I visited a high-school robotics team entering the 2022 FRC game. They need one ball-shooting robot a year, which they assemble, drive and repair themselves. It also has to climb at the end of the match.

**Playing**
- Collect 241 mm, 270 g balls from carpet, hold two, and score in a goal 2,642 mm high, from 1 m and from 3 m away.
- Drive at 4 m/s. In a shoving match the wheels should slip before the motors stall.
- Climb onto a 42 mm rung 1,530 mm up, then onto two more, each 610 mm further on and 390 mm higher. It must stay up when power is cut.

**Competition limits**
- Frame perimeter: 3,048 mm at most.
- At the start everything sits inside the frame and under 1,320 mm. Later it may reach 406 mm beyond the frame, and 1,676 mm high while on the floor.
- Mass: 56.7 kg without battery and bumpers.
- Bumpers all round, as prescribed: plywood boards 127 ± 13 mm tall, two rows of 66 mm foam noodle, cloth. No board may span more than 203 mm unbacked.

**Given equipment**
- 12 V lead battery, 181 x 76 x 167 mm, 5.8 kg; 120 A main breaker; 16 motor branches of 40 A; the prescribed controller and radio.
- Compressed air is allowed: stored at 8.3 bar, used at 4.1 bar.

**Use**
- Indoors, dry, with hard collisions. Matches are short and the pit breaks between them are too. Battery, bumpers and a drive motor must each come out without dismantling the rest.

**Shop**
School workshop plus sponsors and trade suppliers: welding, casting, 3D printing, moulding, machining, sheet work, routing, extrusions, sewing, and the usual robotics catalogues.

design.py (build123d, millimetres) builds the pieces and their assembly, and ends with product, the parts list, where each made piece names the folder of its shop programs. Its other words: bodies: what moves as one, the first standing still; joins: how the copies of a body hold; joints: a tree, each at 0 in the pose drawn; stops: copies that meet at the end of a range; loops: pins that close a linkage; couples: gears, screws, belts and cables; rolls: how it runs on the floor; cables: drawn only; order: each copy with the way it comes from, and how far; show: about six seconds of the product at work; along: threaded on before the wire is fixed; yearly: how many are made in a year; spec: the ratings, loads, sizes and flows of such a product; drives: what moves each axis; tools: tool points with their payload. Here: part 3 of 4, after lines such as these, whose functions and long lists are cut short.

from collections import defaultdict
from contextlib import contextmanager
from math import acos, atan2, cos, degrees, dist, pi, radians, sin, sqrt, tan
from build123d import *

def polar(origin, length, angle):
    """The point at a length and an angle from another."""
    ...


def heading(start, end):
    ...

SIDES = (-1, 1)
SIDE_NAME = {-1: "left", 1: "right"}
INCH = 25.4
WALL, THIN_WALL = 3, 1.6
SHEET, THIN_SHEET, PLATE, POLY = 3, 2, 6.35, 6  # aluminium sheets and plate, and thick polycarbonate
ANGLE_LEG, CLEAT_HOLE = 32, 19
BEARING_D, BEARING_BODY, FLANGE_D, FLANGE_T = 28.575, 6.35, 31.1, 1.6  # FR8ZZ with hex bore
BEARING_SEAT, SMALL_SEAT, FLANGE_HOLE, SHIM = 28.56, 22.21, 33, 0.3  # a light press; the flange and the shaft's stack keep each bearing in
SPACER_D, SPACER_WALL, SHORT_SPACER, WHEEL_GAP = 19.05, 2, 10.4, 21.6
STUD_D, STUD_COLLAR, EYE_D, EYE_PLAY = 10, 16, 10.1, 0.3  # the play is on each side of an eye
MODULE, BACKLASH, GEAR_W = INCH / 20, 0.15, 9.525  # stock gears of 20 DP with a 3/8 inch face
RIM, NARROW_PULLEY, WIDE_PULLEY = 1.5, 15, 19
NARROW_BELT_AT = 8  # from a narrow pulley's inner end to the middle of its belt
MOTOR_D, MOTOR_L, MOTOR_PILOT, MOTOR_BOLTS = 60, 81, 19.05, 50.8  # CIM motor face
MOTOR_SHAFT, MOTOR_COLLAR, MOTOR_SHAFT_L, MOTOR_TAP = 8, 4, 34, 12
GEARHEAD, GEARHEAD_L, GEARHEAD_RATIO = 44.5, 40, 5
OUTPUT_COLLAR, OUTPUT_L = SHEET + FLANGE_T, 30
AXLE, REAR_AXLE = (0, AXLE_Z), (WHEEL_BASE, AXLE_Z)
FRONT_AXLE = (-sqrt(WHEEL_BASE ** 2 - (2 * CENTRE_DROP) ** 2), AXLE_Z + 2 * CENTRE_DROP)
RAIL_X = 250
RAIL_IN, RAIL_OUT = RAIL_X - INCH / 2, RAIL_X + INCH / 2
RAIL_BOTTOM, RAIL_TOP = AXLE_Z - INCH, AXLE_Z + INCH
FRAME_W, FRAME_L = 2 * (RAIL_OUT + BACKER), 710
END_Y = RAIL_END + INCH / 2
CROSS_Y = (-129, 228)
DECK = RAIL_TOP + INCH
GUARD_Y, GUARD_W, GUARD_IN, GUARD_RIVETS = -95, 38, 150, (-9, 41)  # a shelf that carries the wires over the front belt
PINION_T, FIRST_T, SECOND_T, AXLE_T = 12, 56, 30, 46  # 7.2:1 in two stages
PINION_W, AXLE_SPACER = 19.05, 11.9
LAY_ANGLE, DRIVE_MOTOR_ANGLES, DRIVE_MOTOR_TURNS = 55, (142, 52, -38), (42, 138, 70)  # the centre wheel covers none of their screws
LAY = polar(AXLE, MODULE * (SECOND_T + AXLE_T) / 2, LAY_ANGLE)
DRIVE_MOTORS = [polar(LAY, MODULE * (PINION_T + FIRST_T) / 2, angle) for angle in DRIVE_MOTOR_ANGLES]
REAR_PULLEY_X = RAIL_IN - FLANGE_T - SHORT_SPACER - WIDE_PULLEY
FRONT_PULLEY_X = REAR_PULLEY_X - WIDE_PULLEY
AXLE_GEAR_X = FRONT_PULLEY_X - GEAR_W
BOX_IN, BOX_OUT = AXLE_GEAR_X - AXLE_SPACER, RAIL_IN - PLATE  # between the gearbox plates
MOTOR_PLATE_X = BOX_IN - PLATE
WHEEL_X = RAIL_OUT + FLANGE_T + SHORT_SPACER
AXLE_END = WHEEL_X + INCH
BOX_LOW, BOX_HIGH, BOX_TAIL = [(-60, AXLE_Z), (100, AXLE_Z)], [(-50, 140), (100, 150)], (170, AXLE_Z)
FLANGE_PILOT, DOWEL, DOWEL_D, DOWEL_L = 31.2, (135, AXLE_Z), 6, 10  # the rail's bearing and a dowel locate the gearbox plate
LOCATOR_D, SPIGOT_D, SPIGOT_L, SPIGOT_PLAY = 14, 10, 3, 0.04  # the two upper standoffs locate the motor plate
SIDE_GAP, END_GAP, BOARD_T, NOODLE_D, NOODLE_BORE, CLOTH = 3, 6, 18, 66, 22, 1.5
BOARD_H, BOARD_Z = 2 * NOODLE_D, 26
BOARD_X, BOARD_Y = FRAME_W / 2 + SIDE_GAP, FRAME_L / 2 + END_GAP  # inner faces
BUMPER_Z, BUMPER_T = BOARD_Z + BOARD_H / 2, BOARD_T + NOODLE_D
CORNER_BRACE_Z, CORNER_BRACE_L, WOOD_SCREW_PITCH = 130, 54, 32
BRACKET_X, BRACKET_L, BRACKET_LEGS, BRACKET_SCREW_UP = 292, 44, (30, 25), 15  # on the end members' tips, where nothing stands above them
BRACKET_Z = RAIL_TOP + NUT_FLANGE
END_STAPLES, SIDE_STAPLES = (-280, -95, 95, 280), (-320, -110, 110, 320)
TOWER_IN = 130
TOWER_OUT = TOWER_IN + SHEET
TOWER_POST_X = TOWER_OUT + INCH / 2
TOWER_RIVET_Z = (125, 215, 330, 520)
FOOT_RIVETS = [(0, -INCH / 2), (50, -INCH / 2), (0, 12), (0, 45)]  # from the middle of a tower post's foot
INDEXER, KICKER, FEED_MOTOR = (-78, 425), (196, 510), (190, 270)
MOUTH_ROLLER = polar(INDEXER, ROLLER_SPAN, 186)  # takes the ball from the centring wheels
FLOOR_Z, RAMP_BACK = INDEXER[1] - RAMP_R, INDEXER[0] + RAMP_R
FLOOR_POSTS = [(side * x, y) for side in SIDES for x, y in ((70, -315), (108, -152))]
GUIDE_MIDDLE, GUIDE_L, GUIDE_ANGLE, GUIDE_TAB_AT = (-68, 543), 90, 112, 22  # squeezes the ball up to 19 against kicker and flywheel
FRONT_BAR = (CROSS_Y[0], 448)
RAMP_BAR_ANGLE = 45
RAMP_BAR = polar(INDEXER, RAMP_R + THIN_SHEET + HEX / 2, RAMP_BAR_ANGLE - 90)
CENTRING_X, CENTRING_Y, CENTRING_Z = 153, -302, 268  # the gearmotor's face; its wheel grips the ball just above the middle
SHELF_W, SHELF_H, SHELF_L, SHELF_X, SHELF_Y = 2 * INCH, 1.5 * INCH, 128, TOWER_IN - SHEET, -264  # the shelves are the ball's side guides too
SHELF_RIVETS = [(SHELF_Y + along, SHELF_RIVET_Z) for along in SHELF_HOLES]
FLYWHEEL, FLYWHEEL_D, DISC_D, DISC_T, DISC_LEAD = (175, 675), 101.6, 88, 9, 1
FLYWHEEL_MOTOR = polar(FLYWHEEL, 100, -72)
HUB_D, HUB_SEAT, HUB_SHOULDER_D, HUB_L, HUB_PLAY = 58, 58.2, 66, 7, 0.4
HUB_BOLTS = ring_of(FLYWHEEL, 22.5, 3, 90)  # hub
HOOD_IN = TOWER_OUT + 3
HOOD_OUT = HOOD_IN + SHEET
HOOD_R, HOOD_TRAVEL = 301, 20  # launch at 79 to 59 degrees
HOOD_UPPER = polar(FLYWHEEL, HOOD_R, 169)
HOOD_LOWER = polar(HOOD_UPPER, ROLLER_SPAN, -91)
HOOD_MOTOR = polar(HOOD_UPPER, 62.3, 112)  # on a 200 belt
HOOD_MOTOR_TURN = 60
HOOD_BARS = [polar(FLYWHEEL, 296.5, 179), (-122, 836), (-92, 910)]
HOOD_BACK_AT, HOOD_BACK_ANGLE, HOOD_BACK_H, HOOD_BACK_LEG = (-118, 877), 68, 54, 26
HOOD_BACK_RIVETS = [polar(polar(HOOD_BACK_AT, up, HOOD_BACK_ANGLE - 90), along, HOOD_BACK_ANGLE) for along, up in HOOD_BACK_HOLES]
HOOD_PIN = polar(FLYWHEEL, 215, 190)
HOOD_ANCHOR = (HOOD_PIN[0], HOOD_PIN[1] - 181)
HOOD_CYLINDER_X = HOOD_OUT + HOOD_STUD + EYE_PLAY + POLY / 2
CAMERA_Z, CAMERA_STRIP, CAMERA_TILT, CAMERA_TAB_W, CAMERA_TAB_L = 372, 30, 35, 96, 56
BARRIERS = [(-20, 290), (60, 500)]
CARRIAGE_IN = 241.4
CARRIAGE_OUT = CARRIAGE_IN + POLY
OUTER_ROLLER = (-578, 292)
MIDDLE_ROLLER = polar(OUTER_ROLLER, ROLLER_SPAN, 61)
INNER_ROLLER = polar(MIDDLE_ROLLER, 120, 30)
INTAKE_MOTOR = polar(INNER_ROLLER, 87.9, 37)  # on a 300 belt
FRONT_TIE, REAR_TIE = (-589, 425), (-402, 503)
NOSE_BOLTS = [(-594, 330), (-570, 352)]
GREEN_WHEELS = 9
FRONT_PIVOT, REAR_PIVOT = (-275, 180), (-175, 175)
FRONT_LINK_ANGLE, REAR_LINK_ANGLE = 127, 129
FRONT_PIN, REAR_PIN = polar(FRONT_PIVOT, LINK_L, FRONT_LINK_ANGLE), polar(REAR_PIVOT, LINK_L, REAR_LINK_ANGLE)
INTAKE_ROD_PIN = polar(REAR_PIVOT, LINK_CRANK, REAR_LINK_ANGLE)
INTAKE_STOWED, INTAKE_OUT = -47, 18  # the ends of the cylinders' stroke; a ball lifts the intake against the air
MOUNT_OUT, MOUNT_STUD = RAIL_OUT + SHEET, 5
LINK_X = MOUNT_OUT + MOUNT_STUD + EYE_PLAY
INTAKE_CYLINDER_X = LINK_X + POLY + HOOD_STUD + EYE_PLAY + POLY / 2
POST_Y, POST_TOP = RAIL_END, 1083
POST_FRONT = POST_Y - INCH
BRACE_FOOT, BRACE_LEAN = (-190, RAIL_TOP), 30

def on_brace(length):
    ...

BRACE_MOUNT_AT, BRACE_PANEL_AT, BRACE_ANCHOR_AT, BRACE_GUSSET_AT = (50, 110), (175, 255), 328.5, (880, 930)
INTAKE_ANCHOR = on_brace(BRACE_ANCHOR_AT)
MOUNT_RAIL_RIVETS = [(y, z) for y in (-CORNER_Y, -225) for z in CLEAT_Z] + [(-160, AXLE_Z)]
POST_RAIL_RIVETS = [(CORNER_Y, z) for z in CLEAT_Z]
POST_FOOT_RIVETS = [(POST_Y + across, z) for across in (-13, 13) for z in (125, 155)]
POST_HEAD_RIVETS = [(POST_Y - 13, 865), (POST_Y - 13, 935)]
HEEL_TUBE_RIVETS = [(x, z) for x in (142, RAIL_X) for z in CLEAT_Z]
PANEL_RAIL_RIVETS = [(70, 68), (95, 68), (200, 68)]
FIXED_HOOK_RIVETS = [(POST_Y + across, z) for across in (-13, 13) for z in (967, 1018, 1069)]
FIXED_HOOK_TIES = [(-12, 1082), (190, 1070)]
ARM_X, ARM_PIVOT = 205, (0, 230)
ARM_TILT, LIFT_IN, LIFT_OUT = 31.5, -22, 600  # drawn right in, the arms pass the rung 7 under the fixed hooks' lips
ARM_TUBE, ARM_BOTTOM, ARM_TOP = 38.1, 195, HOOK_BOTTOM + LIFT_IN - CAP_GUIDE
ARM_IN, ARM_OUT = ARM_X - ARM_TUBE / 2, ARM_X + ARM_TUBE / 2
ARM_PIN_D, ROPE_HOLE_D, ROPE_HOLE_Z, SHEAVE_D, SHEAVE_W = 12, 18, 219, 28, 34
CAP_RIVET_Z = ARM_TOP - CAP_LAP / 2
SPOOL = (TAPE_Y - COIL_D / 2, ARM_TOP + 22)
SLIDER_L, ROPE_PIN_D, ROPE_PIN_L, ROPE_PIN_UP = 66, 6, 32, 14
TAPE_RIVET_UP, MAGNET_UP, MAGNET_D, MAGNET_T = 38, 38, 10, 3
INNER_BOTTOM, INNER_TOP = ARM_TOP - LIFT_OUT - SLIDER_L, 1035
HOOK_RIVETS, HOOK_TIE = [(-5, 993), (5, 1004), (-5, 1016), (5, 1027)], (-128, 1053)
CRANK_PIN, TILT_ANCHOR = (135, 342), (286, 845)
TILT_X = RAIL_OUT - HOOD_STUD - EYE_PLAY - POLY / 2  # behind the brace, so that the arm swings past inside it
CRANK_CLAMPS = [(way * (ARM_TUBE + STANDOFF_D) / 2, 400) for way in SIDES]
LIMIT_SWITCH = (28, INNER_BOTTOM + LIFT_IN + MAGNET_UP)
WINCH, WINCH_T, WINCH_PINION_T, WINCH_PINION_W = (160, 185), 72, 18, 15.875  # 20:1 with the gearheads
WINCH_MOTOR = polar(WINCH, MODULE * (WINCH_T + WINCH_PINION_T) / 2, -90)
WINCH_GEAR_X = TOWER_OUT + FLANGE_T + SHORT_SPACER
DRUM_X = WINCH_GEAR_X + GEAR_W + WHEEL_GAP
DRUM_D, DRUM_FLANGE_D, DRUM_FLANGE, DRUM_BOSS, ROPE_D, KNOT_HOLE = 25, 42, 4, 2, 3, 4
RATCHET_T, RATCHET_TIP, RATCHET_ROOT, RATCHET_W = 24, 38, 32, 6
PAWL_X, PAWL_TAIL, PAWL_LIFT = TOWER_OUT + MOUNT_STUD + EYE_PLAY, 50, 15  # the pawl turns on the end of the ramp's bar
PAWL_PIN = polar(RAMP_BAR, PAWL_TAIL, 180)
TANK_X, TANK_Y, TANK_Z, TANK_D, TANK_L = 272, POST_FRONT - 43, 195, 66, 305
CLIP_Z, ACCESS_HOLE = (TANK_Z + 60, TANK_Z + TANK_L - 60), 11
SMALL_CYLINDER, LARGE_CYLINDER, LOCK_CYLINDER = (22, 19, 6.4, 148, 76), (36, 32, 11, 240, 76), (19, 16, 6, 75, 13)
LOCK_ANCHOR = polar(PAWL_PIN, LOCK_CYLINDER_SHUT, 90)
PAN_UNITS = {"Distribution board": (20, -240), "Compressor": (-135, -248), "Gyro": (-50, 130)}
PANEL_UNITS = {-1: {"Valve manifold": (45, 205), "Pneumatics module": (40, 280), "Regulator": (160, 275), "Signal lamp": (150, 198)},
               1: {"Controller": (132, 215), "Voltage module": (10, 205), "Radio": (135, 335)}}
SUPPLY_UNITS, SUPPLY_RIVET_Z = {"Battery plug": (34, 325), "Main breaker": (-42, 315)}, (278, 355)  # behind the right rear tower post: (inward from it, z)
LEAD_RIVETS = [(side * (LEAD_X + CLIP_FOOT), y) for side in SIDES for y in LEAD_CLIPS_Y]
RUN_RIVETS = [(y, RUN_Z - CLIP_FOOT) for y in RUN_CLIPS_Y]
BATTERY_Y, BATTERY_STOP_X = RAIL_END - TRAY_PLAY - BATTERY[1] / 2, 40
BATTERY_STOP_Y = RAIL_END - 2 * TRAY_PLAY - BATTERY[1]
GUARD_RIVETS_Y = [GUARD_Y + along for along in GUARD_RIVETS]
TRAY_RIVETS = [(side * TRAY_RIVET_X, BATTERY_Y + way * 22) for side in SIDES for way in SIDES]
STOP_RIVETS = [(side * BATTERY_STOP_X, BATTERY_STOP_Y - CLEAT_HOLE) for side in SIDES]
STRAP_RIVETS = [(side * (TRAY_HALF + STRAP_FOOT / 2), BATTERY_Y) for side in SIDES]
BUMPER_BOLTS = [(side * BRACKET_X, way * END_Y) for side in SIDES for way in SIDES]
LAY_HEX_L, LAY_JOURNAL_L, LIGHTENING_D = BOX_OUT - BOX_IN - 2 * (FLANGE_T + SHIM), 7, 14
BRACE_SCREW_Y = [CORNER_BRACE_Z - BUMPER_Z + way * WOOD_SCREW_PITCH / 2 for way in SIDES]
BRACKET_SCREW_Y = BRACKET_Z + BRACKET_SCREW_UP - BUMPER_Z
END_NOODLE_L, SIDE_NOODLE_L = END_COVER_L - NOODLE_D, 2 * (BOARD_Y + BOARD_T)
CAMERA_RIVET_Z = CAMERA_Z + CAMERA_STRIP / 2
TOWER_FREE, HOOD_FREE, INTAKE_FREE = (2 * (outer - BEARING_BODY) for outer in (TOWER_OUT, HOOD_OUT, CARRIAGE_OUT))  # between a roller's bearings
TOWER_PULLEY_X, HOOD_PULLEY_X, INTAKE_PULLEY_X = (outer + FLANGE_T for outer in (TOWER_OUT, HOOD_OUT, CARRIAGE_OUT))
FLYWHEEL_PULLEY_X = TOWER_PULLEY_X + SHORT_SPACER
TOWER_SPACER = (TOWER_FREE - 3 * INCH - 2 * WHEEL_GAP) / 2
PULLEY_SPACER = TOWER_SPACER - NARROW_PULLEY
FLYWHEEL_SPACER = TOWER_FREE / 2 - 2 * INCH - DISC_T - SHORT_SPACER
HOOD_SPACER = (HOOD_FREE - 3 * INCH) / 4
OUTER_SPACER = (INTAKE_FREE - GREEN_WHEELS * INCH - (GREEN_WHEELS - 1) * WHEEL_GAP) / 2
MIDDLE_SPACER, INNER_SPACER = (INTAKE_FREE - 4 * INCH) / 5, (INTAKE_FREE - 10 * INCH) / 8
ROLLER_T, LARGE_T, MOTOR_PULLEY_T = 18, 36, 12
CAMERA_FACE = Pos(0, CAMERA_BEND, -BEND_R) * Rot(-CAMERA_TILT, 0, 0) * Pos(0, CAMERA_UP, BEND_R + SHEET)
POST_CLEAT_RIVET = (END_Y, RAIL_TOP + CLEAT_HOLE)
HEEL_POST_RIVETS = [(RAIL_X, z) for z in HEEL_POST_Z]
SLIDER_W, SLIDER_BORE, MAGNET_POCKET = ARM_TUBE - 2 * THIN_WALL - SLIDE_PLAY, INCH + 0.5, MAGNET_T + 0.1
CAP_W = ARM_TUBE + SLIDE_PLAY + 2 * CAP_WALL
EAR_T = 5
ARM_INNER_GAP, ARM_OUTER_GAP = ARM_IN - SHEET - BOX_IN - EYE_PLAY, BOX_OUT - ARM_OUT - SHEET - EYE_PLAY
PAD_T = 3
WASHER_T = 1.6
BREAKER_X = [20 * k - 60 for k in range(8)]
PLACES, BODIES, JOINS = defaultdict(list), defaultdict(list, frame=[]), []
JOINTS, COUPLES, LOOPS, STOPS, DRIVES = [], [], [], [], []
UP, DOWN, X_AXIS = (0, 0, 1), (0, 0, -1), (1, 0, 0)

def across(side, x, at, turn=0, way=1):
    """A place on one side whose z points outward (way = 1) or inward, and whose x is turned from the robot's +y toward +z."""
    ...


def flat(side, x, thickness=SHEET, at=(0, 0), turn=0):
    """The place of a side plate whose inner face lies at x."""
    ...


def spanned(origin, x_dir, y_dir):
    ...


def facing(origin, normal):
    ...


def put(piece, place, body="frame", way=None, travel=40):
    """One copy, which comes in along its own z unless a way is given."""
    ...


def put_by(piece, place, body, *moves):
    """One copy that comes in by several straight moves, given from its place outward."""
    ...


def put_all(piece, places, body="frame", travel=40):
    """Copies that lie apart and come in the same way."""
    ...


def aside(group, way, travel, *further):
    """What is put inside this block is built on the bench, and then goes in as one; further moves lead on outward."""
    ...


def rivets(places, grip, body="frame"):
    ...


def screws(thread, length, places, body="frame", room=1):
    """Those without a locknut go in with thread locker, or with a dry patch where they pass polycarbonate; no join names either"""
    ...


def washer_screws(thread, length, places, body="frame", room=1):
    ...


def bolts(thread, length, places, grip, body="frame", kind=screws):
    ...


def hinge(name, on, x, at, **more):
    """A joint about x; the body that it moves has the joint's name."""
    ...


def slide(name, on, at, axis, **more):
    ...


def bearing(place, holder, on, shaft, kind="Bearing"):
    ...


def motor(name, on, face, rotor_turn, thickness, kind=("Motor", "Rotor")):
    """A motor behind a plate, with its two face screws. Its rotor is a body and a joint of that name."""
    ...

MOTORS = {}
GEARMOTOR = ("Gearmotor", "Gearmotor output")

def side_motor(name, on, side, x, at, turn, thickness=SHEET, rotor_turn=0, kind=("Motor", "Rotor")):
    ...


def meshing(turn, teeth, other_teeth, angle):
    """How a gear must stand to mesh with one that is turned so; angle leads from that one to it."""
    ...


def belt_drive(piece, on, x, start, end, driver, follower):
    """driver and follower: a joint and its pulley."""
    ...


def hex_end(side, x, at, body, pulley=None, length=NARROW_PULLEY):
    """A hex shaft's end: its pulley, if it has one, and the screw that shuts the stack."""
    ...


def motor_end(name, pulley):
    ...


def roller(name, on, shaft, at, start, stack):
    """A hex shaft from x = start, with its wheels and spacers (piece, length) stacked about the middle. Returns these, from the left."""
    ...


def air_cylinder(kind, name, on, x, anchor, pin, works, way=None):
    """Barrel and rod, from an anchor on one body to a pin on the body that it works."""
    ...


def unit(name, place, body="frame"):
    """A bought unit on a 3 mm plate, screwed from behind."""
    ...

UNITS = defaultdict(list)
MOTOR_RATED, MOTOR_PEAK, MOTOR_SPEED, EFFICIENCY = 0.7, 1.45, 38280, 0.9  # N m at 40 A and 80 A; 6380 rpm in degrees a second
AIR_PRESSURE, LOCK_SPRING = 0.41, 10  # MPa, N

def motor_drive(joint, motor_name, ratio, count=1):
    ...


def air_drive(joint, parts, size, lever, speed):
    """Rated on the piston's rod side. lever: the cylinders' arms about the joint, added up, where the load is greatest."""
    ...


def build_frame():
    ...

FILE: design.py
def build_drive(side, rail):
    """One side's axles, belts and gearbox. Returns the gearbox's outer plate and the axles.

    In the pits a motor is unscrewed from outside, drawn inward and let down through the pan; the bare motor plate then slides in, and frees the belts.
    """
    name, inward, outward = SIDE_NAME[side], (-side, 0, 0), (side, 0, 0)
    centre, front, rear, lay = (f"{part} {name}" for part in ("drive", "front wheel", "rear wheel", "layshaft"))
    axles = {centre: ("Centre axle", AXLE), front: ("Front axle", FRONT_AXLE), rear: ("Rear axle", REAR_AXLE)}
    for body, (piece, at) in axles.items():
        bearing(across(side, RAIL_OUT, at), rail, "frame", body)
        bearing(across(side, RAIL_IN, at, way=-1), rail, "frame", body)
        put(piece, across(side, AXLE_END, at, way=-1), body, outward, 150)
        hinge(body, "frame", side * RAIL_X, at)
    plate = put("Gearbox plate", flat(side, BOX_OUT, PLATE), way=inward, travel=80)
    JOINS.append([put("Dowel", across(side, BOX_OUT, DOWEL), way=inward, travel=DOWEL_L + 2), plate, "press"])
    put_all("Crush sleeve", [across(side, RAIL_IN, at) for at in BOX_LOW + [BOX_TAIL]])
    bolts(5, 40, [across(side, RAIL_OUT, BOX_TAIL)], INCH + PLATE, kind=washer_screws)
    put_all("Gearbox standoff", [across(side, BOX_OUT, at, way=-1) for at in BOX_LOW], travel=10)
    put_all("Locating standoff", [across(side, BOX_OUT + SPIGOT_L, at, way=-1) for at in BOX_HIGH], travel=10)
    washer_screws(5, 45, [across(side, RAIL_OUT, at) for at in BOX_LOW])
    washer_screws(5, 16, [across(side, RAIL_IN, at) for at in BOX_HIGH])

    def slip_on(piece, x, at, body, turn=0):
        return put(piece, across(side, x, at, turn), body, inward, round(x - MOTOR_PLATE_X + 25))

    spacer_x = REAR_PULLEY_X + WIDE_PULLEY
    slip_on("Short spacer", spacer_x, AXLE, centre)
    for body, spacer, x in ((rear, "Short spacer", REAR_PULLEY_X), (front, "Front axle spacer", FRONT_PULLEY_X)):
        at = axles[body][1]
        slip_on(spacer, x + WIDE_PULLEY, at, body)
        pulleys = slip_on("Wide pulley", x, AXLE, centre), slip_on("Wide pulley", x, at, body)
        washer_screws(6, 12, [across(side, x, at, way=-1)], body)
        belt_drive("Drive belt", "frame", side * (x + WIDE_PULLEY / 2), AXLE, at, (centre, pulleys[0]), (body, pulleys[1]))
    axle_gear = slip_on("Axle gear", AXLE_GEAR_X, AXLE, centre)
    slip_on("Centre axle spacer", BOX_IN, AXLE, centre)
    lay_turn, first_x = meshing(0, AXLE_T, SECOND_T, LAY_ANGLE), BOX_IN + FLANGE_T + SHIM
    bearing(across(side, BOX_OUT, LAY, way=-1), plate, "frame", lay, "Small bearing")
    slip_on("Shim", first_x + LAY_HEX_L, LAY, lay)
    slip_on("Layshaft", first_x - LAY_JOURNAL_L, LAY, lay, lay_turn)
    put("Layshaft spacer", across(side, first_x + 2 * GEAR_W, LAY), lay, inward, 90)
    second_gear, first_gear = slip_on("Second gear", first_x + GEAR_W, LAY, lay, lay_turn), slip_on("First gear", first_x, LAY, lay, lay_turn)
    slip_on("Shim", first_x - SHIM, LAY, lay)
    hinge(lay, "frame", side * first_x, LAY)
    COUPLES.append({"follows": lay, "drive": centre, "ratio": -AXLE_T / SECOND_T, "between": [second_gear, axle_gear]})
    with aside(f"motor plate {name}", inward, 42):
        motor_plate = put("Motor plate", flat(side, MOTOR_PLATE_X, PLATE))
        bearing(across(side, MOTOR_PLATE_X, AXLE, way=-1), motor_plate, "frame", centre)
        bearing(across(side, BOX_IN, LAY), motor_plate, "frame", lay, "Small bearing")
        for number, (at, angle, face_turn) in enumerate(zip(DRIVE_MOTORS, DRIVE_MOTOR_ANGLES, DRIVE_MOTOR_TURNS), 1):
            body, turn = f"drive motor {name} {number}", meshing(lay_turn, FIRST_T, PINION_T, angle)
            side_motor(body, "frame", side, MOTOR_PLATE_X, at, face_turn, PLATE, turn)
            pinion = put("Motor pinion", across(side, MOTOR_PLATE_X + MOTOR_COLLAR, at, turn), body)
            put("Pinion spacer", across(side, MOTOR_PLATE_X + MOTOR_COLLAR + PINION_W, at, turn), body)
            put("Rotor screw", across(side, MOTOR_PLATE_X + MOTOR_SHAFT_L, at), body, travel=MOTOR_TAP)
            COUPLES.append({"follows": body, "drive": lay, "ratio": -FIRST_T / PINION_T, "between": [pinion, first_gear]})
    screws(5, 16, [across(side, MOTOR_PLATE_X, at, way=-1) for at in BOX_LOW])
    washer_screws(5, 16, [across(side, MOTOR_PLATE_X, at, way=-1) for at in BOX_HIGH])
    washer_screws(6, 12, [across(side, MOTOR_PLATE_X - FLANGE_T, AXLE, way=-1)], centre, 100)
    put("Belt guard", spanned((side * RAIL_X, GUARD_Y, RAIL_TOP + SHEET * (side < 0)), outward, (0, 1, 0)), way=UP)
    rivets([Pos(side * RAIL_X, y, RAIL_TOP + SHEET) for y in GUARD_RIVETS_Y], 6)
    motor_drive(centre, f"drive motor {name} 1", FIRST_T / PINION_T * AXLE_T / SECOND_T, len(DRIVE_MOTORS))
    return plate, axles


def fit_wheels(side, axles):
    for body, (_, at) in axles.items():
        put("Short spacer", across(side, WHEEL_X - SHORT_SPACER, at), body)
        WHEELS.append([body, put("Drive wheel", across(side, WHEEL_X, at), body)])
        hex_end(side, AXLE_END, at, body)


WHEELS = []


def fit_base_units():
    for name, at in PAN_UNITS.items():
        unit(name, Pos(*at, RAIL_BOTTOM))
    put_all("Lead clip", [Location((x, y, RAIL_BOTTOM), 180 * (x > 0)) for x, y in LEAD_RIVETS])
    rivets([Pos(*at, RAIL_BOTTOM + THIN_WALL) for at in LEAD_RIVETS], 4.6)
    put_all("Floor post", [Pos(*at, RAIL_BOTTOM) for at in FLOOR_POSTS])
    screws(5, 12, [facing((*at, RAIL_BOTTOM - SHEET), DOWN) for at in FLOOR_POSTS])
    tray = put("Battery tray", Pos(0, BATTERY_Y, RAIL_BOTTOM), travel=90)
    rivets([Pos(*at, RAIL_BOTTOM + SHEET) for at in TRAY_RIVETS], 6)
    for side in SIDES:
        put("Cleat", spanned((side * BATTERY_STOP_X, BATTERY_STOP_Y, RAIL_BOTTOM), (0, -1, 0), UP), way=(0, -1, 0))
    rivets([facing((*at, RAIL_BOTTOM - SHEET), DOWN) for at in STOP_RIVETS], 6)
    JOINS.append([put("Battery pad", Pos(0, BATTERY_Y, RAIL_BOTTOM + SHEET), travel=120), tray, "glue"])  # self-adhesive
    put("Battery", Pos(0, BATTERY_Y, RAIL_BOTTOM + SHEET + PAD_T), travel=120)
    put("Battery strap", Pos(0, BATTERY_Y, RAIL_BOTTOM), travel=120)
    rivets([Pos(*at, RAIL_BOTTOM + THIN_WALL) for at in STRAP_RIVETS], 4.6)


def build_tower_wall(side):
    """A tower plate with its posts, bearings, hood hub and motors."""
    name, outward = SIDE_NAME[side], (side, 0, 0)
    plate = put("Tower plate", flat(side, TOWER_IN))
    for y in CROSS_Y:
        put("Tower post", Pos(side * TOWER_POST_X, y, DECK), way=outward)
    rivets([across(side, TOWER_IN, (y, z), way=-1) for y in CROSS_Y for z in TOWER_RIVET_Z], 4.6)
    put("Centring shelf", spanned((side * SHELF_X, SHELF_Y, CENTRING_Z + SHEET), outward, DOWN), way=UP)
    rivets([across(side, SHELF_X, at, way=-1) for at in SHELF_RIVETS], 6)
    centring, face = f"centring wheel {name}", Pos(side * CENTRING_X, CENTRING_Y, CENTRING_Z)
    motor(centring, "frame", face * Rot(0, 0, 45), -45, SHEET, GEARMOTOR)
    put("Centring wheel", face * Pos(0, 0, OUTPUT_COLLAR), centring)
    washer_screws(6, 12, [face * Pos(0, 0, OUTPUT_L)], centring)
    motor_drive(centring, centring, GEARHEAD_RATIO)
    for body, at in (("mouth roller", MOUTH_ROLLER), ("indexer", INDEXER), ("kicker", KICKER), ("flywheel", FLYWHEEL), ("winch", WINCH)):
        bearing(across(side, TOWER_OUT, at), plate, "frame", body)
    put("Hood hub", across(side, TOWER_OUT, FLYWHEEL, 90))
    bolts(5, 20, [across(side, TOWER_OUT + HUB_L, at) for at in HUB_BOLTS], HUB_L + SHEET)
    side_motor(f"flywheel motor {name}", "frame", side, TOWER_IN, FLYWHEEL_MOTOR, 0)
    side_motor("kicker motor" if side > 0 else "indexer motor", "frame", side, TOWER_IN, FEED_MOTOR, 45, kind=GEARMOTOR)
    side_motor(winch_motor := f"winch motor {name}", "frame", side, TOWER_IN, WINCH_MOTOR, 45, kind=GEARMOTOR)
    put("Short spacer", across(side, TOWER_PULLEY_X, WINCH_MOTOR), winch_motor)
    WINCH_PINIONS[side] = hex_end(side, WINCH_GEAR_X, WINCH_MOTOR, winch_motor, "Winch pinion", WINCH_PINION_W)
    if side > 0:
        for at in BARRIERS:
            unit("Light barrier", across(side, TOWER_OUT, at))


def build_lock():
    """A pawl for the winch's ratchet. The cylinder's spring sets it, and lets it click as the ropes come in; air at the blind end lifts it."""
    put("Mount stud", across(1, TOWER_OUT, RAMP_BAR))
    put("Pawl", across(1, PAWL_X, RAMP_BAR), "winch lock")
    washer_screws(6, 25, [across(1, PAWL_X + RATCHET_W + EYE_PLAY, RAMP_BAR)])
    put("Pawl stud", across(1, PAWL_X + RATCHET_W, PAWL_PIN), "winch lock")
    put("Medium stud", across(1, TOWER_OUT, LOCK_ANCHOR))
    cylinder = air_cylinder("Lock", "lock cylinder", "frame", HOOD_CYLINDER_X, LOCK_ANCHOR, PAWL_PIN, "winch lock")
    head = HOOD_CYLINDER_X + POLY / 2 + EYE_PLAY
    bolts(6, 25, [across(1, head, PAWL_PIN)], head - PAWL_X, "winch lock", washer_screws)
    put("Washer M6", across(1, head, LOCK_ANCHOR))
    bolts(6, 35, [across(1, TOWER_IN, LOCK_ANCHOR, way=-1)], head + WASHER_T - TOWER_IN)  # its round head faces the ball
    hinge("winch lock", "frame", PAWL_X, RAMP_BAR, range=[0, PAWL_LIFT])
    push = AIR_PRESSURE * pi * LOCK_CYLINDER[1] ** 2 / 4 - LOCK_SPRING
    DRIVES.append({"joint": "winch lock", "by": cylinder, "rated": LOCK_SPRING * PAWL_TAIL / 1000, "peak": round(push * PAWL_TAIL / 1000, 1), "speed": 150})


def soft_row(wheel, count, between, end):
    """A roller's stack: wheels with a spacer (piece, length) between them and another at each end."""
    return [end] + [(wheel, INCH), between] * (count - 1) + [(wheel, INCH), end]


def build_hood():
    """The hood's plates go on their hubs from both sides, with the rollers and bars between them."""
    spacer, gap = ("Hood spacer", HOOD_SPACER), ("Wheel spacer", WHEEL_GAP)
    for side in SIDES:
        with aside(f"hood plate {SIDE_NAME[side]}", (side, 0, 0), 40):
            plate = put("Hood plate", flat(side, HOOD_IN), "hood")
            bearing(across(side, HOOD_OUT, HOOD_LOWER), plate, "hood", "lower hood roller")
            bearing(across(side, HOOD_OUT, HOOD_UPPER), plate, "hood", "upper hood roller")
            if side < 0:
                side_motor("hood roller motor", "hood", side, HOOD_IN, HOOD_MOTOR, HOOD_MOTOR_TURN)
        if side < 0:
            put_all("Hood bar", [across(1, -HOOD_IN, at) for at in HOOD_BARS], "hood")
            put("Hood back", spanned((0, *HOOD_BACK_AT), (-1, 0, 0), (0, *polar((0, 0), 1, HOOD_BACK_ANGLE))), "hood", X_AXIS)
            roller("lower hood roller", "hood", "Lower hood shaft", HOOD_LOWER, -HOOD_PULLEY_X,
                   [spacer] * 2 + [("Blue wheel", INCH)] * 3 + [spacer] * 2)
            roller("upper hood roller", "hood", "Upper hood shaft", HOOD_UPPER, -HOOD_PULLEY_X - NARROW_PULLEY,
                   [spacer, ("Yellow wheel", INCH), gap] + [("Black wheel", INCH)] * 3 + [gap, ("Yellow wheel", INCH), spacer])
        washer_screws(6, 12, [across(side, HOOD_OUT, at) for at in HOOD_BARS], "hood")
        rivets([across(side, HOOD_OUT, at) for at in HOOD_BACK_RIVETS], 6, "hood")
    hinge("hood", "frame", 0, FLYWHEEL, range=[-HOOD_TRAVEL, 0])
    belt_x = HOOD_PULLEY_X + NARROW_BELT_AT
    hex_end(-1, HOOD_PULLEY_X, HOOD_LOWER, "lower hood roller")
    upper = {side: hex_end(side, HOOD_PULLEY_X, HOOD_UPPER, "upper hood roller", "Roller pulley") for side in SIDES}
    belt_drive("Hood motor belt", "hood", -belt_x, HOOD_UPPER, HOOD_MOTOR, upper[-1], motor_end("hood roller motor", "Motor pulley"))
    belt_drive("Roller belt", "hood", belt_x, HOOD_UPPER, HOOD_LOWER, upper[1],
               hex_end(1, HOOD_PULLEY_X, HOOD_LOWER, "lower hood roller", "Roller pulley"))
    motor_drive("upper hood roller", "hood roller motor", ROLLER_T / MOTOR_PULLEY_T)
    put("Short stud", across(1, HOOD_OUT, HOOD_PIN), "hood")
    put("Medium stud", across(1, TOWER_OUT, HOOD_ANCHOR))
    cylinder = air_cylinder("Small", "hood cylinder", "frame", HOOD_CYLINDER_X, HOOD_ANCHOR, HOOD_PIN, "hood")
    head = HOOD_CYLINDER_X + POLY / 2 + EYE_PLAY
    bolts(6, 30, [across(1, head, HOOD_PIN)], head - HOOD_IN, "hood", washer_screws)
    bolts(6, 35, [across(1, head, HOOD_ANCHOR)], head - TOWER_IN, "frame", washer_screws)
    air_drive("hood", cylinder, SMALL_CYLINDER, 212, 40)


def build_tower():
    spacer, gap = ("Tower spacer", TOWER_SPACER), ("Wheel spacer", WHEEL_GAP)
    flywheel_end = FLYWHEEL_PULLEY_X + WIDE_PULLEY
    with aside("tower", UP, 200):
        with aside("tower wall left", (-1, 0, 0), 40):
            build_tower_wall(-1)
        put_all("Tower bar", [across(1, -TOWER_IN, at, turn) for at, turn in ((FRONT_BAR, 0), (RAMP_BAR, RAMP_BAR_ANGLE))])
        put("Ramp", Location(), way=X_AXIS)
        put("Ball guide", spanned((0, *polar(GUIDE_MIDDLE, SHEET / 2, GUIDE_ANGLE - 90)), (0, *polar((0, 0), 1, GUIDE_ANGLE)), (-1, 0, 0)),
            way=X_AXIS)
        belted = [("Roller pulley", NARROW_PULLEY), ("Pulley spacer", PULLEY_SPACER), *soft_row("Grey wheel", 3, gap, spacer)[1:]]
        driver, *_ = roller("indexer", "frame", "Feeder shaft", INDEXER, -TOWER_PULLEY_X - NARROW_PULLEY, belted)
        follower, *_ = roller("mouth roller", "frame", "Mouth shaft", MOUTH_ROLLER, -TOWER_PULLEY_X, belted)
        belt_drive("Roller belt", "frame", NARROW_BELT_AT - TOWER_FREE / 2, INDEXER, MOUTH_ROLLER, ("indexer", driver), ("mouth roller", follower))
        roller("kicker", "frame", "Feeder shaft", KICKER, -TOWER_PULLEY_X, soft_row("Black wheel", 3, gap, spacer))
        half = [("Short spacer", SHORT_SPACER), ("Inertia disc", DISC_T), ("Flywheel spacer", FLYWHEEL_SPACER), ("Flywheel", 2 * INCH)]
        roller("flywheel", "frame", "Flywheel shaft", FLYWHEEL, -flywheel_end, half + half[::-1])
        with aside("tower wall right", X_AXIS, 40):
            build_tower_wall(1)
        washer_screws(6, 12, [across(-1, TOWER_OUT, RAMP_BAR)])
        build_lock()
        for side in SIDES:
            hex_end(side, TOWER_PULLEY_X, MOUTH_ROLLER, "mouth roller")
            put("Crush sleeve", across(side, TOWER_OUT, FRONT_BAR))
            washer_screws(6, 40, [across(side, TOWER_OUT + INCH, FRONT_BAR)])
        build_hood()
        for side, body, at, pulley, teeth in ((-1, "indexer", INDEXER, "Large pulley", LARGE_T), (1, "kicker", KICKER, "Roller pulley", ROLLER_T)):
            hex_end(-side, TOWER_PULLEY_X, at, body)
            motor_pulley = put("Roller pulley", across(side, TOWER_PULLEY_X, FEED_MOTOR), body + " motor")
            hex_end(side, TOWER_PULLEY_X + NARROW_PULLEY, FEED_MOTOR, body + " motor", "Short spacer", SHORT_SPACER)
            belt_drive(body.capitalize() + " belt", "frame", side * (TOWER_PULLEY_X + NARROW_BELT_AT), at, FEED_MOTOR,
                       hex_end(side, TOWER_PULLEY_X, at, body, pulley), (body + " motor", motor_pulley))
            motor_drive(body, body + " motor", GEARHEAD_RATIO * teeth / ROLLER_T)
        for side in SIDES:
            put("Short spacer", across(side, TOWER_PULLEY_X, FLYWHEEL), "flywheel")
            belt_drive("Flywheel belt", "frame", side * (FLYWHEEL_PULLEY_X + WIDE_PULLEY / 2), FLYWHEEL, FLYWHEEL_MOTOR,
                       hex_end(side, FLYWHEEL_PULLEY_X, FLYWHEEL, "flywheel", "Wide pulley", WIDE_PULLEY),
                       motor_end(f"flywheel motor {SIDE_NAME[side]}", "Flywheel motor pulley"))
        motor_drive("flywheel", "flywheel motor left", 1, 2)
        back = CROSS_Y[1] + INCH / 2
        with aside("camera", (0, 1, 0), 60):
            put("Camera bracket", bracket := spanned((0, back, CAMERA_Z), (-1, 0, 0), UP))
            unit("Camera", bracket * CAMERA_FACE)
        rivets([facing((side * TOWER_POST_X, back + SHEET, CAMERA_RIVET_Z), (0, 1, 0)) for side in SIDES], 4.6)
        with aside("supply", (0, 1, 0), 60):
            put("Supply plate", plate := spanned((TOWER_POST_X, back, 0), (-1, 0, 0), UP))
            for name, at in SUPPLY_UNITS.items():
                unit(name, plate * Pos(*at, SHEET))
        rivets([plate * Pos(0, z, SHEET) for z in SUPPLY_RIVET_Z], 4.6)
    for side in SIDES:
        for way, y in zip(SIDES, CROSS_Y):
            face = y + way * INCH / 2
            put("Tower gusset", spanned((side * TOWER_POST_X, face + way * SHEET * (side == way), DECK), (side, 0, 0), UP), way=(0, way, 0), travel=4)
            for grip, spots in ((6, FOOT_RIVETS[:2]), (4.6, FOOT_RIVETS[2:])):
                rivets([facing((side * (TOWER_POST_X + out), face + way * SHEET, DECK + up), (0, way, 0)) for out, up in spots], grip)
    put_by("Floor hatch", Pos(0, 0, FLOOR_Z - POLY), "frame", (0, 0, 20), (0, -130, 0))
    screws(5, 16, [Pos(*at, FLOOR_Z) for at in FLOOR_POSTS])


def build_winch(plates):
    """One shaft with a drum behind each arm; a gearmotor works each of its two gears."""
    for side in SIDES:
        (body, pinion), from_above = WINCH_PINIONS[side], ((side * 40, 0, 0), (0, 0, 750))
        bearing(across(side, RAIL_IN, WINCH), plates[side], "frame", "winch")
        put_by("Ratchet spacer" if side > 0 else "Short spacer", across(side, TOWER_PULLEY_X, WINCH), "winch", *from_above)
        if side > 0:
            put_by("Ratchet", across(side, WINCH_GEAR_X - RATCHET_W, WINCH), "winch", *from_above)
        gear = put_by("Winch gear", across(side, WINCH_GEAR_X, WINCH), "winch", *from_above)
        put_by("Wheel spacer", across(side, WINCH_GEAR_X + GEAR_W, WINCH), "winch", *from_above)
        put("Winch drum", across(side, DRUM_X, WINCH), "winch", UP, 60)
        COUPLES.append({"follows": body, "drive": "winch", "ratio": -WINCH_T / WINCH_PINION_T, "between": [pinion, gear]})
    end = RAIL_IN + FLANGE_T
    put("Winch shaft", across(1, -end, WINCH), "winch", travel=round(2 * end + 2))
    for side in SIDES:
        hex_end(side, end, WINCH, "winch")
    hinge("winch", "frame", 0, WINCH)


WINCH_PINIONS = {}
ROPE_PER_DEGREE = pi * (DRUM_D + ROPE_D) / 360

def build_a_frame(side):
    """A rear post and its brace, with the intake's mount at the foot and the fixed hook on top."""
    name, outward, inward = SIDE_NAME[side], (side, 0, 0), (-side, 0, 0)
    put("Post", Pos(side * RAIL_X, POST_Y, RAIL_TOP))
    put("Post gusset", flat(side, RAIL_OUT), way=outward, travel=10)
    put("Cleat", spanned((side * RAIL_IN, END_Y, RAIL_TOP), inward, UP), way=UP)
    rivets([Pos(side * (RAIL_IN - CLEAT_HOLE), END_Y, RAIL_TOP + SHEET)], 6)
    rivets([across(side, RAIL_IN - SHEET, POST_CLEAT_RIVET, way=-1)], 4.6)
    back = FRAME_L / 2 + SHEET
    put("Heel gusset", spanned((0, back - SHEET * (side < 0), 0), outward, UP), way=(0, 1, 0))
    for grip, spots in ((6, HEEL_TUBE_RIVETS), (4.6, HEEL_POST_RIVETS)):
        rivets([facing((side * x, back, z), (0, 1, 0)) for x, z in spots], grip)
    put("Brace", spanned((side * RAIL_X, *BRACE_FOOT), X_AXIS, (0, *polar((0, 0), 1, -BRACE_LEAN))), way=outward)
    put("Intake mount", flat(side, RAIL_OUT), way=outward)
    put("Crush sleeve", across(side, RAIL_IN, INTAKE_ANCHOR))
    put("Brace gusset", flat(side, RAIL_OUT), way=outward)
    rivets([across(side, MOUNT_OUT, at) for at in POST_RAIL_RIVETS + MOUNT_RAIL_RIVETS], 6)
    rivets([across(side, MOUNT_OUT, at) for at in POST_FOOT_RIVETS + POST_HEAD_RIVETS + [on_brace(at) for at in BRACE_MOUNT_AT + BRACE_GUSSET_AT]],
           4.6)
    with aside(f"fixed hook {name}", UP, 140):
        put("Fixed hook", flat(side, RAIL_IN - SHEET))
        put_all("Hook standoff", [across(side, RAIL_IN, at) for at in FIXED_HOOK_TIES])
        put("Fixed hook", flat(side, RAIL_OUT), way=outward)
        for way in SIDES:
            screws(5, 12, [across(side, RAIL_X + way * (INCH / 2 + SHEET), at, way=way) for at in FIXED_HOOK_TIES])
    for way in SIDES:
        rivets([across(side, RAIL_X + way * (INCH / 2 + SHEET), at, way=way) for at in FIXED_HOOK_RIVETS], 4.6)


def build_arm(side):
    """A telescope that tilts about its foot: a spring pushes it out, and the winch's rope draws it in."""
    name, outward, inward, x = SIDE_NAME[side], (side, 0, 0), (-side, 0, 0), side * ARM_X
    arm, lift = f"arm {name}", f"lift {name}"
    with aside(arm, UP, 60):
        put("Outer arm", Pos(x, 0, ARM_BOTTOM), arm)
        with aside(f"inner {arm}", UP, 700):
            put("Inner arm", Pos(x, 0, INNER_BOTTOM), lift)
            slider = put("Slider", Pos(x, 0, INNER_BOTTOM), lift, DOWN, SLIDER_L + 2)
            put("Rope pin", across(side, ARM_X - ROPE_PIN_L / 2, (0, INNER_BOTTOM + ROPE_PIN_UP)), lift)
            rivets([facing((x, -INCH / 2, INNER_BOTTOM + TAPE_RIVET_UP), (0, -1, 0))], THIN_WALL, lift)  # through the eye of the spring's tape
            JOINS.append([put("Magnet", facing((x, SLIDER_W / 2 - MAGNET_POCKET, INNER_BOTTOM + MAGNET_UP), (0, 1, 0)), lift), slider, "glue"])
        cap = put("Arm cap", Pos(x, 0, ARM_TOP), arm, travel=130)
        for way in SIDES:
            rivets([across(side, ARM_X + way * CAP_W / 2, (0, CAP_RIVET_Z), way=way)], 6, arm)
        put("Spring coil", across(side, ARM_X - INCH / 2 + 0.2, SPOOL), arm, (0, -1, 0))
        bolts(5, 45, [across(side, ARM_X + INCH / 2 + EAR_T, SPOOL)], INCH + 2 * EAR_T, arm)
        hook = put("Arm hook", flat(side, ARM_X - INCH / 2 - SHEET), lift, inward)
        put("Hook standoff", across(side, ARM_X - INCH / 2, HOOK_TIE), lift)
        put("Arm hook", flat(side, ARM_X + INCH / 2), lift, outward)
        for way in SIDES:
            rivets([across(side, ARM_X + way * (INCH / 2 + SHEET), at, way=way) for at in HOOK_RIVETS], 4.6, lift)
            screws(5, 12, [across(side, ARM_X + way * (INCH / 2 + SHEET), HOOK_TIE, way=way)], lift)
        put("Crank plate", flat(side, ARM_IN - SHEET), arm, inward)
        unit("Limit switch", across(side, ARM_IN, LIMIT_SWITCH, 90), arm)
        put("Crank sleeve", across(side, ARM_IN, CRANK_PIN), arm)
        put_all("Crank standoff", [across(side, ARM_IN, at) for at in CRANK_CLAMPS], arm)
        put("Crank plate", flat(side, ARM_OUT), arm, outward)
        for way in SIDES:
            screws(5, 12, [across(side, ARM_X + way * (ARM_TUBE / 2 + SHEET), at, way=way) for at in CRANK_CLAMPS], arm)
        put("Sheave", across(side, ARM_X - SHEAVE_W / 2, ARM_PIVOT), way=DOWN, travel=55)
        put("Arm pin", across(side, BOX_IN, ARM_PIVOT), travel=70)
        put("Arm spacer", across(side, BOX_IN, ARM_PIVOT), way=inward)
        put("Arm washer", across(side, BOX_OUT - ARM_OUTER_GAP, ARM_PIVOT))
    washer_screws(6, 90, [across(side, RAIL_IN, ARM_PIVOT)])
    put_by("Locknut M6", across(side, MOTOR_PLATE_X, ARM_PIVOT, way=-1), "frame", (-side * 14, 0, 0), (0, 0, 45), (side * 30, 0, 0), (0, -140, 140))
    with aside(f"tilt cylinder {name}", (0, *polar((0, 0), 1, heading(TILT_ANCHOR, CRANK_PIN))), 40, (side * 80, 0, 0)):
        cylinder = air_cylinder("Large", f"tilt cylinder {name}", "frame", side * TILT_X, TILT_ANCHOR, CRANK_PIN, arm)
        put("Tilt stud", across(side, ARM_OUT + SHEET, CRANK_PIN), arm, inward)
        put("Short stud", across(side, RAIL_OUT, TILT_ANCHOR, way=-1), way=outward)
    inner, outer = (TILT_X + way * (POLY / 2 + EYE_PLAY) for way in SIDES)
    bolts(6, 80, [across(side, outer, CRANK_PIN)], outer - ARM_IN + SHEET, arm, washer_screws)
    put_by("Washer screw M6x30", across(side, inner, TILT_ANCHOR, way=-1), "frame", (-side * 50, 0, 0), (0, 120, 0))
    put("Locknut M6", across(side, MOUNT_OUT, TILT_ANCHOR))
    hinge(arm, "frame", x, ARM_PIVOT, range=[-ARM_TILT, 0])
    slide(lift, arm, [x, 0, ARM_TOP], UP, range=[LIFT_IN, LIFT_OUT], after={"winch lock": PAWL_LIFT})
    STOPS.extend([{"joint": lift, "at": LIFT_IN, "between": [hook, cap]}, {"joint": lift, "at": LIFT_OUT, "between": [slider, cap]}])
    air_drive(arm, cylinder, LARGE_CYLINDER, 97, 40)


def couple_winch():
    """The two ropes tie both lifts to the winch; its brake is the ratchet."""
    COUPLES.append({"follows": "winch", "drive": "lift left", "ratio": 1 / ROPE_PER_DEGREE, "cable": True})
    COUPLES.append({"follows": "lift right", "drive": "winch", "ratio": ROPE_PER_DEGREE, "cable": True})
    ratio = GEARHEAD_RATIO * WINCH_T / WINCH_PINION_T
    pull = 2 * ratio * EFFICIENCY ** 2 * 2000 / (DRUM_D + ROPE_D)  # N for each N m of a motor
    DRIVES.append({"joint": "lift left", "by": MOTORS["winch motor left"][0], "rated": round(MOTOR_RATED * pull), "peak": round(MOTOR_PEAK * pull),
                   "speed": round(MOTOR_SPEED / ratio * ROPE_PER_DEGREE), "brake": True})


def fit_side_units(side):
    outward = (side, 0, 0)
    with aside(f"panel {SIDE_NAME[side]}", outward, 60):
        put(SIDE_NAME[side].capitalize() + " panel", flat(side, RAIL_OUT))
        for name, at in PANEL_UNITS[side].items():
            unit(name, across(side, MOUNT_OUT, at))
        if side < 0:
            put_all("Hose clip", [across(side, MOUNT_OUT, at, 90) for at in RUN_RIVETS])
            rivets([across(side, MOUNT_OUT + THIN_WALL, at) for at in RUN_RIVETS], 4.6)
    rivets([across(side, MOUNT_OUT, at) for at in PANEL_RAIL_RIVETS], 6)
    rivets([across(side, MOUNT_OUT, on_brace(at)) for at in BRACE_PANEL_AT], 4.6)
    with aside(f"tank {SIDE_NAME[side]}", outward, 80):
        tank = put("Air tank", Pos(side * TANK_X, TANK_Y, TANK_Z))
        for z, way in zip(CLIP_Z, (DOWN, UP)):
            JOINS.append([put("Tank clip", spanned((side * TANK_X, TANK_Y, z), outward, (0, 1, 0)), way=way, travel=90), tank, "clamp"])
    screws(5, 12, [facing((side * RAIL_X, POST_FRONT + THIN_WALL, z), (0, 1, 0)) for z in CLIP_Z], room=2 * INCH)


def build_bumper():
    """One ring that drops over the robot, held by four screws from above; with the intake stowed it lifts straight off again."""
    ends = {way: spanned((0, way * BOARD_Y, BUMPER_Z), (-way, 0, 0), UP) for way in SIDES}
    flanks = {side: spanned((side * BOARD_X, 0, BUMPER_Z), (0, side, 0), UP) for side in SIDES}
    with aside("bumper", UP, 1120):
        boards = {(kind, way): put(kind + " board", places[way]) for kind, places,
                  way in (("End", ends, -1), ("Side", flanks, -1), ("Side", flanks, 1), ("End", ends, 1))}
        for side in SIDES:
            for way in SIDES:
                put("Corner brace", spanned((side * BOARD_X, way * BOARD_Y, CORNER_BRACE_Z), (-side, 0, 0), (0, -way, 0)), way=UP, travel=80)
                put("Bumper bracket", spanned((side * BRACKET_X, way * BOARD_Y, BRACKET_Z), (0, -way, 0), UP), way=(0, -way, 0))
                on_end = [(side * (BOARD_X - CLEAT_HOLE), y)
                          for y in BRACE_SCREW_Y] + [(side * BRACKET_X + along * WOOD_SCREW_PITCH / 2, BRACKET_SCREW_Y) for along in SIDES]
                put_all("Wood screw", [facing((x, way * (BOARD_Y - SHEET), BUMPER_Z + y), (0, -way, 0)) for x, y in on_end], travel=17)
                put_all("Wood screw", [across(side, BOARD_X - SHEET, (way * (BOARD_Y - CLEAT_HOLE), BUMPER_Z + y), way=-1) for y in BRACE_SCREW_Y],
                        travel=17)
        covers = {}
        for kind, places, length, staples in (("Side", flanks, SIDE_NOODLE_L, SIDE_STAPLES), ("End", ends, END_NOODLE_L, END_STAPLES)):
            for way, place in places.items():
                for row in SIDES:
                    noodle = put(kind + " noodle", place * Location((-length / 2, row * NOODLE_D / 2, BOARD_T + NOODLE_D / 2), (0, 90, 0)),
                                 way=Plane(place).z_dir, travel=80)
                    JOINS.append([noodle, boards[kind, way], "glue"])
                covers.setdefault(kind, []).append(put(kind + " cover", place, travel=90))
                for row in SIDES:
                    put_all("Staple", [place * Location((along, row * (BOARD_H / 2 + CLOTH), BOARD_T / 2), (-90 * row, 0, 0)) for along in staples],
                            travel=12)
        JOINS.extend([end, flank, "sew"] for end in covers["End"] for flank in covers["Side"])
    washer_screws(6, 20, [Pos(*at, BRACKET_Z + SHEET) for at in BUMPER_BOLTS])


def build_intake():
    """Three rollers between two clear plates, on a four-bar linkage that two cylinders swing."""
    rollers = {"outer roller": OUTER_ROLLER, "middle roller": MIDDLE_ROLLER, "inner roller": INNER_ROLLER}
    gap, both_ends, belt_x = ("Inner roller spacer", INNER_SPACER), -INTAKE_PULLEY_X - NARROW_PULLEY, INTAKE_PULLEY_X + NARROW_BELT_AT
    half_row = {hand: [("Maroon wheel", INCH)] * 2 + [gap, (f"{hand} vector wheel", INCH), gap, (f"{hand} vector wheel", INCH), gap]
                for hand in ("Left", "Right")}
    head = LINK_X + POLY + EYE_PLAY
    with aside("intake", UP, 120):
        for side in SIDES:
            with aside(f"intake plate {SIDE_NAME[side]}", (side, 0, 0), 40):
                plate = put("Intake plate", flat(side, CARRIAGE_IN, POLY), "carriage")
                put("Intake nose", flat(side, CARRIAGE_IN - SHEET), "carriage", (-side, 0, 0))
                bolts(5, 16, [across(side, CARRIAGE_OUT, at) for at in NOSE_BOLTS], POLY + SHEET, "carriage")
                for body, at in rollers.items():
                    bearing(across(side, CARRIAGE_OUT, at), plate, "carriage", body)
                if side > 0:
                    side_motor("intake motor", "carriage", side, CARRIAGE_IN, INTAKE_MOTOR, 123, POLY)
            if side < 0:
                put("Guard bar", across(1, SHEET - CARRIAGE_IN, FRONT_TIE), "carriage")
                put("Tie bar", across(1, -CARRIAGE_IN, REAR_TIE), "carriage")
                roller("outer roller", "carriage", "Outer roller shaft", OUTER_ROLLER, -INTAKE_PULLEY_X,
                       soft_row("Green wheel", GREEN_WHEELS, ("Wheel spacer", WHEEL_GAP), ("Outer roller spacer", OUTER_SPACER)))
                roller("middle roller", "carriage", "Intake shaft", MIDDLE_ROLLER, both_ends,
                       soft_row("White wheel", 4, *[("Middle roller spacer", MIDDLE_SPACER)] * 2))
                roller("inner roller", "carriage", "Intake shaft", INNER_ROLLER, both_ends,
                       [gap] + half_row["Left"] + [("Green wheel", INCH)] * 2 + half_row["Right"][::-1] + [gap])
            washer_screws(6, 20, [across(side, CARRIAGE_OUT, REAR_TIE)], "carriage")
            washer_screws(6, 12, [across(side, CARRIAGE_IN, FRONT_TIE)], "carriage")

        def end(side, body, pulley="Roller pulley"):
            return hex_end(side, INTAKE_PULLEY_X, rollers[body], body, pulley)

        end(-1, "outer roller", None)
        belt_drive("Roller belt", "carriage", belt_x, OUTER_ROLLER, MIDDLE_ROLLER, end(1, "outer roller"), end(1, "middle roller"))
        belt_drive("Inner roller belt", "carriage", -belt_x, MIDDLE_ROLLER, INNER_ROLLER, end(-1, "middle roller"), end(-1, "inner roller"))
        belt_drive("Intake motor belt", "carriage", belt_x, INNER_ROLLER, INTAKE_MOTOR, end(1, "inner roller", "Large pulley"),
                   motor_end("intake motor", "Motor pulley"))
        for side in SIDES:
            for link, pivot, pin, angle in (("front", FRONT_PIVOT, FRONT_PIN, FRONT_LINK_ANGLE), ("rear", REAR_PIVOT, REAR_PIN, REAR_LINK_ANGLE)):
                body = "intake" if (link, side) == ("rear", 1) else f"{link} link {SIDE_NAME[side]}"
                put("Long stud", across(side, CARRIAGE_OUT, pin), "carriage")
                put("Intake link", flat(side, LINK_X, POLY, pivot, angle), body, (side, 0, 0))
                bolts(6, 45, [across(side, head, pin)], head - CARRIAGE_IN, "carriage", washer_screws)
                put("Mount stud", across(side, MOUNT_OUT, pivot), way=(-side, 0, 0))
                if body == "intake":
                    hinge(body, "frame", LINK_X, pivot, range=[INTAKE_STOWED, INTAKE_OUT])
                    hinge("carriage", body, LINK_X, pin)
                else:
                    hinge(body, "frame", side * LINK_X, pivot)
                    LOOPS.append({"between": [body, "carriage"], "at": [side * LINK_X, *pin], "axis": X_AXIS})
    motor_drive("outer roller", "intake motor", LARGE_T / MOTOR_PULLEY_T)
    rod_head = INTAKE_CYLINDER_X + POLY / 2 + EYE_PLAY
    for side, link in zip(SIDES, ("rear link left", "intake")):
        bolts(6, 25, [across(side, head, at) for at in (FRONT_PIVOT, REAR_PIVOT)], head - RAIL_OUT, "frame", washer_screws)
        put("Short stud", across(side, LINK_X + POLY, INTAKE_ROD_PIN), link)
        put("Long stud", across(side, RAIL_OUT, INTAKE_ANCHOR))
        cylinder = air_cylinder("Small", f"intake cylinder {SIDE_NAME[side]}", "frame", side * INTAKE_CYLINDER_X, INTAKE_ANCHOR, INTAKE_ROD_PIN, link)
        bolts(6, 30, [across(side, rod_head, INTAKE_ROD_PIN)], rod_head - LINK_X, link, washer_screws)
        bolts(6, 65, [across(side, rod_head, INTAKE_ANCHOR)], rod_head - RAIL_IN, "frame", washer_screws)
    air_drive("intake", cylinder, SMALL_CYLINDER, 2 * 66, 150)


def build_robot():
    rails = build_frame()
    drives = {side: build_drive(side, rails[side]) for side in SIDES}
    fit_base_units()
    build_tower()
    build_winch({side: plate for side, (plate, _) in drives.items()})
    for side in SIDES:
        build_a_frame(side)
    for side in SIDES:
        build_arm(side)
    couple_winch()
    for side in SIDES:
        fit_side_units(side)
        fit_wheels(side, drives[side][1])
    build_bumper()
    build_intake()


build_robot()


# ======== Wires, air lines and ropes ========
CABLES = []
RED, BLACK, YELLOW, GREY, AIR_RED, AIR_BLUE = "red rubber", "black rubber", "#e0c830 rubber", "light grey rubber", "#b02840 plastic", "#3060c0 plastic"


def cable(diameter, finish, corners, shift=(0, 0, 0)):
    """A cable by its corners (x, y, z, and the body if it isn't the frame), which are rounded. shift lays it beside another."""
    bodies, points = [corner[3] if len(corner) > 3 else "frame" for corner in corners], [Vector(corner[:3]) for corner in corners]
    for k in range(len(points)):
        aside_by = Vector(shift)
        if k in (0, len(points) - 1):
            into = (Vector(corners[k][:3]) - Vector(corners[k - 1 if k else 1][:3])).normalized()
            aside_by -= into * aside_by.dot(into)
        points[k] += aside_by
    legs = [b - a for a, b in zip(points, points[1:])]
    through = [(bodies[0], points[0], legs[0])]
    for k, (before, after) in enumerate(zip(legs, legs[1:]), 1):
        room = min(before.length * (0.9 if k == 1 else 0.48), after.length * (0.9 if k == len(legs) - 1 else 0.48))
        cut = min(room, max(5 * diameter, 16) * max(tan(radians(before.get_angle(after)) / 2), 0.5))
        through += [(bodies[k], points[k] - before.normalized() * cut, before), (bodies[k], points[k] + after.normalized() * cut, after)]
    through.append((bodies[-1], points[-1], legs[-1]))
    CABLES.append({"d": diameter, "finish": finish,
                   "through": [[body, [round(v, 2) for v in at], [round(v, 3) for v in way.normalized()]] for body, at, way in through]})


def pair(diameter, corners):
    """A red and a black wire side by side."""
    for way, finish in zip(SIDES, (BLACK, RED)):
        cable(diameter, finish, corners, [way * diameter * 0.4] * 3)


def on_unit(name, x, y, z, number=0):
    """A point of a bought unit, in the robot."""
    return tuple((UNITS[name][number] * Pos(x, y, z)).position)


def lifted(point, height):
    return (*point[:2], height, *point[3:])


def side_exit(side, z, y=-95):
    """From the middle channel under a tower plate, and over the belt guard in front of the gearbox."""
    return [(side * 105, y, z), (side * 212, y, z)]


def to_panel(side, z, x=284):
    """On from there under a side panel's edge to its outer face."""
    return [(side * 222, -92, z), (side * x, -88, z)]


def behind_ramp(x):
    return [(x, 103, 128), (x, 103, 198), (x, 190, 212)]


def motor_routes():
    """Each motor's way from the channel under the ramp, in the order of the CAN chain."""
    rear = MOTOR_PLATE_X - MOTOR_L
    routes = {}
    for side in SIDES:
        name, drive = SIDE_NAME[side], {}
        for number, ((y, z), lane) in enumerate(zip(DRIVE_MOTORS, (52, 42, 32)), 1):
            drive[f"drive {name} {number}"] = [(side * lane, -100, 116), (side * lane, y, max(z, 76)), (side * rear, y, max(z, 76))]
        tower = {f"winch {name}": [(side * 20, -100, 116), (side * 20, 60, WINCH_MOTOR[1]),
                                   (side * 20, WINCH_MOTOR[0] - MOTOR_D / 2, WINCH_MOTOR[1])],
                 f"feed {name}": [(side * 30, -100, 134), *behind_ramp(side * 30), (side * 30, FEED_MOTOR[0], FEED_MOTOR[1] - MOTOR_D / 2)],
                 f"flywheel {name}": [(side * 44, -100, 134), *behind_ramp(side * 44)[:2], (side * 76, 231, 216), (side * 76, 232, 520),
                                      (side * 76, *polar(FLYWHEEL_MOTOR, MOTOR_D / 2, -66))]}
        routes.update(list({**drive, **tower}.items())[::-side])
    # The intake's leads are tied to the rear link, and pass each of its pins in a slack bow
    on_link = [(256, *polar(REAR_PIVOT, length, REAR_LINK_ANGLE), "intake") for length in (75, 240)]
    routes["intake"] = [(70, -100, 122), *side_exit(1, 90, -100), (218, -100, 165), (226, -155, 145), *on_link, (165, -380, 420, "carriage"),
                        (178, INTAKE_MOTOR[0], INTAKE_MOTOR[1] - MOTOR_D / 2, "carriage")]
    for side in SIDES[::-1]:
        bottom = CENTRING_Z - GEARHEAD_L - MOTOR_L
        routes[f"centring {SIDE_NAME[side]}"] = [(side * 96, -250, 104), *[(side * CENTRING_X, CENTRING_Y, z) for z in (116, bottom)]]
    # The hood's leads hang in a loop from a tie on the tower plate, and the hood takes the loop up as it rises
    loop = [(-146, 35, 585), (-148, 0, 604), (-178, -65, 485, "hood"), (-175, -155, 595, "hood")]
    routes["hood"] = [(-70, -100, 122), *side_exit(-1, 90, -100), (-216, -92, 400), *loop, (-106, -186, 625, "hood"),
                      (-100, -186, 715, "hood"), (-100, *polar(HOOD_MOTOR, MOTOR_D / 2, 240), "hood")]
    return routes


def wire_motors():
    routes = motor_routes()
    rear_row = [name for name in routes if name.startswith(("drive", "winch"))]
    for way, names in ((1, rear_row), (-1, [name for name in routes if name not in rear_row])):
        for x, name in zip(BREAKER_X, sorted(names, key=lambda name: routes[name][0][0])):
            terminal = on_unit("Distribution board", x, way * 50, 36)
            pair(3.6, [terminal, lifted(terminal, routes[name][0][2] + 2 * way), *routes[name]])
    chain = list(routes.values())
    gyro = [(-14, -96, 108), (-10, -40, 92), on_unit("Gyro", 0, -12, 60), on_unit("Gyro", 0, -12, 13)]
    module = [(-62, -104, 112), *side_exit(-1, 86, -88), *to_panel(-1, 150), (-300, 12, 170), (-300, 12, 258),
              on_unit("Pneumatics module", -28, 22, 21)]
    terminator = [(-20, -165, 114), on_unit("Distribution board", 92, -24, 80), on_unit("Distribution board", 92, -24, 24)]
    stops = [gyro, *chain, module, terminator]
    for last, following in zip(stops, stops[1:]):
        cable(2.6, YELLOW, last[::-1] + following, (0, -3, 4))
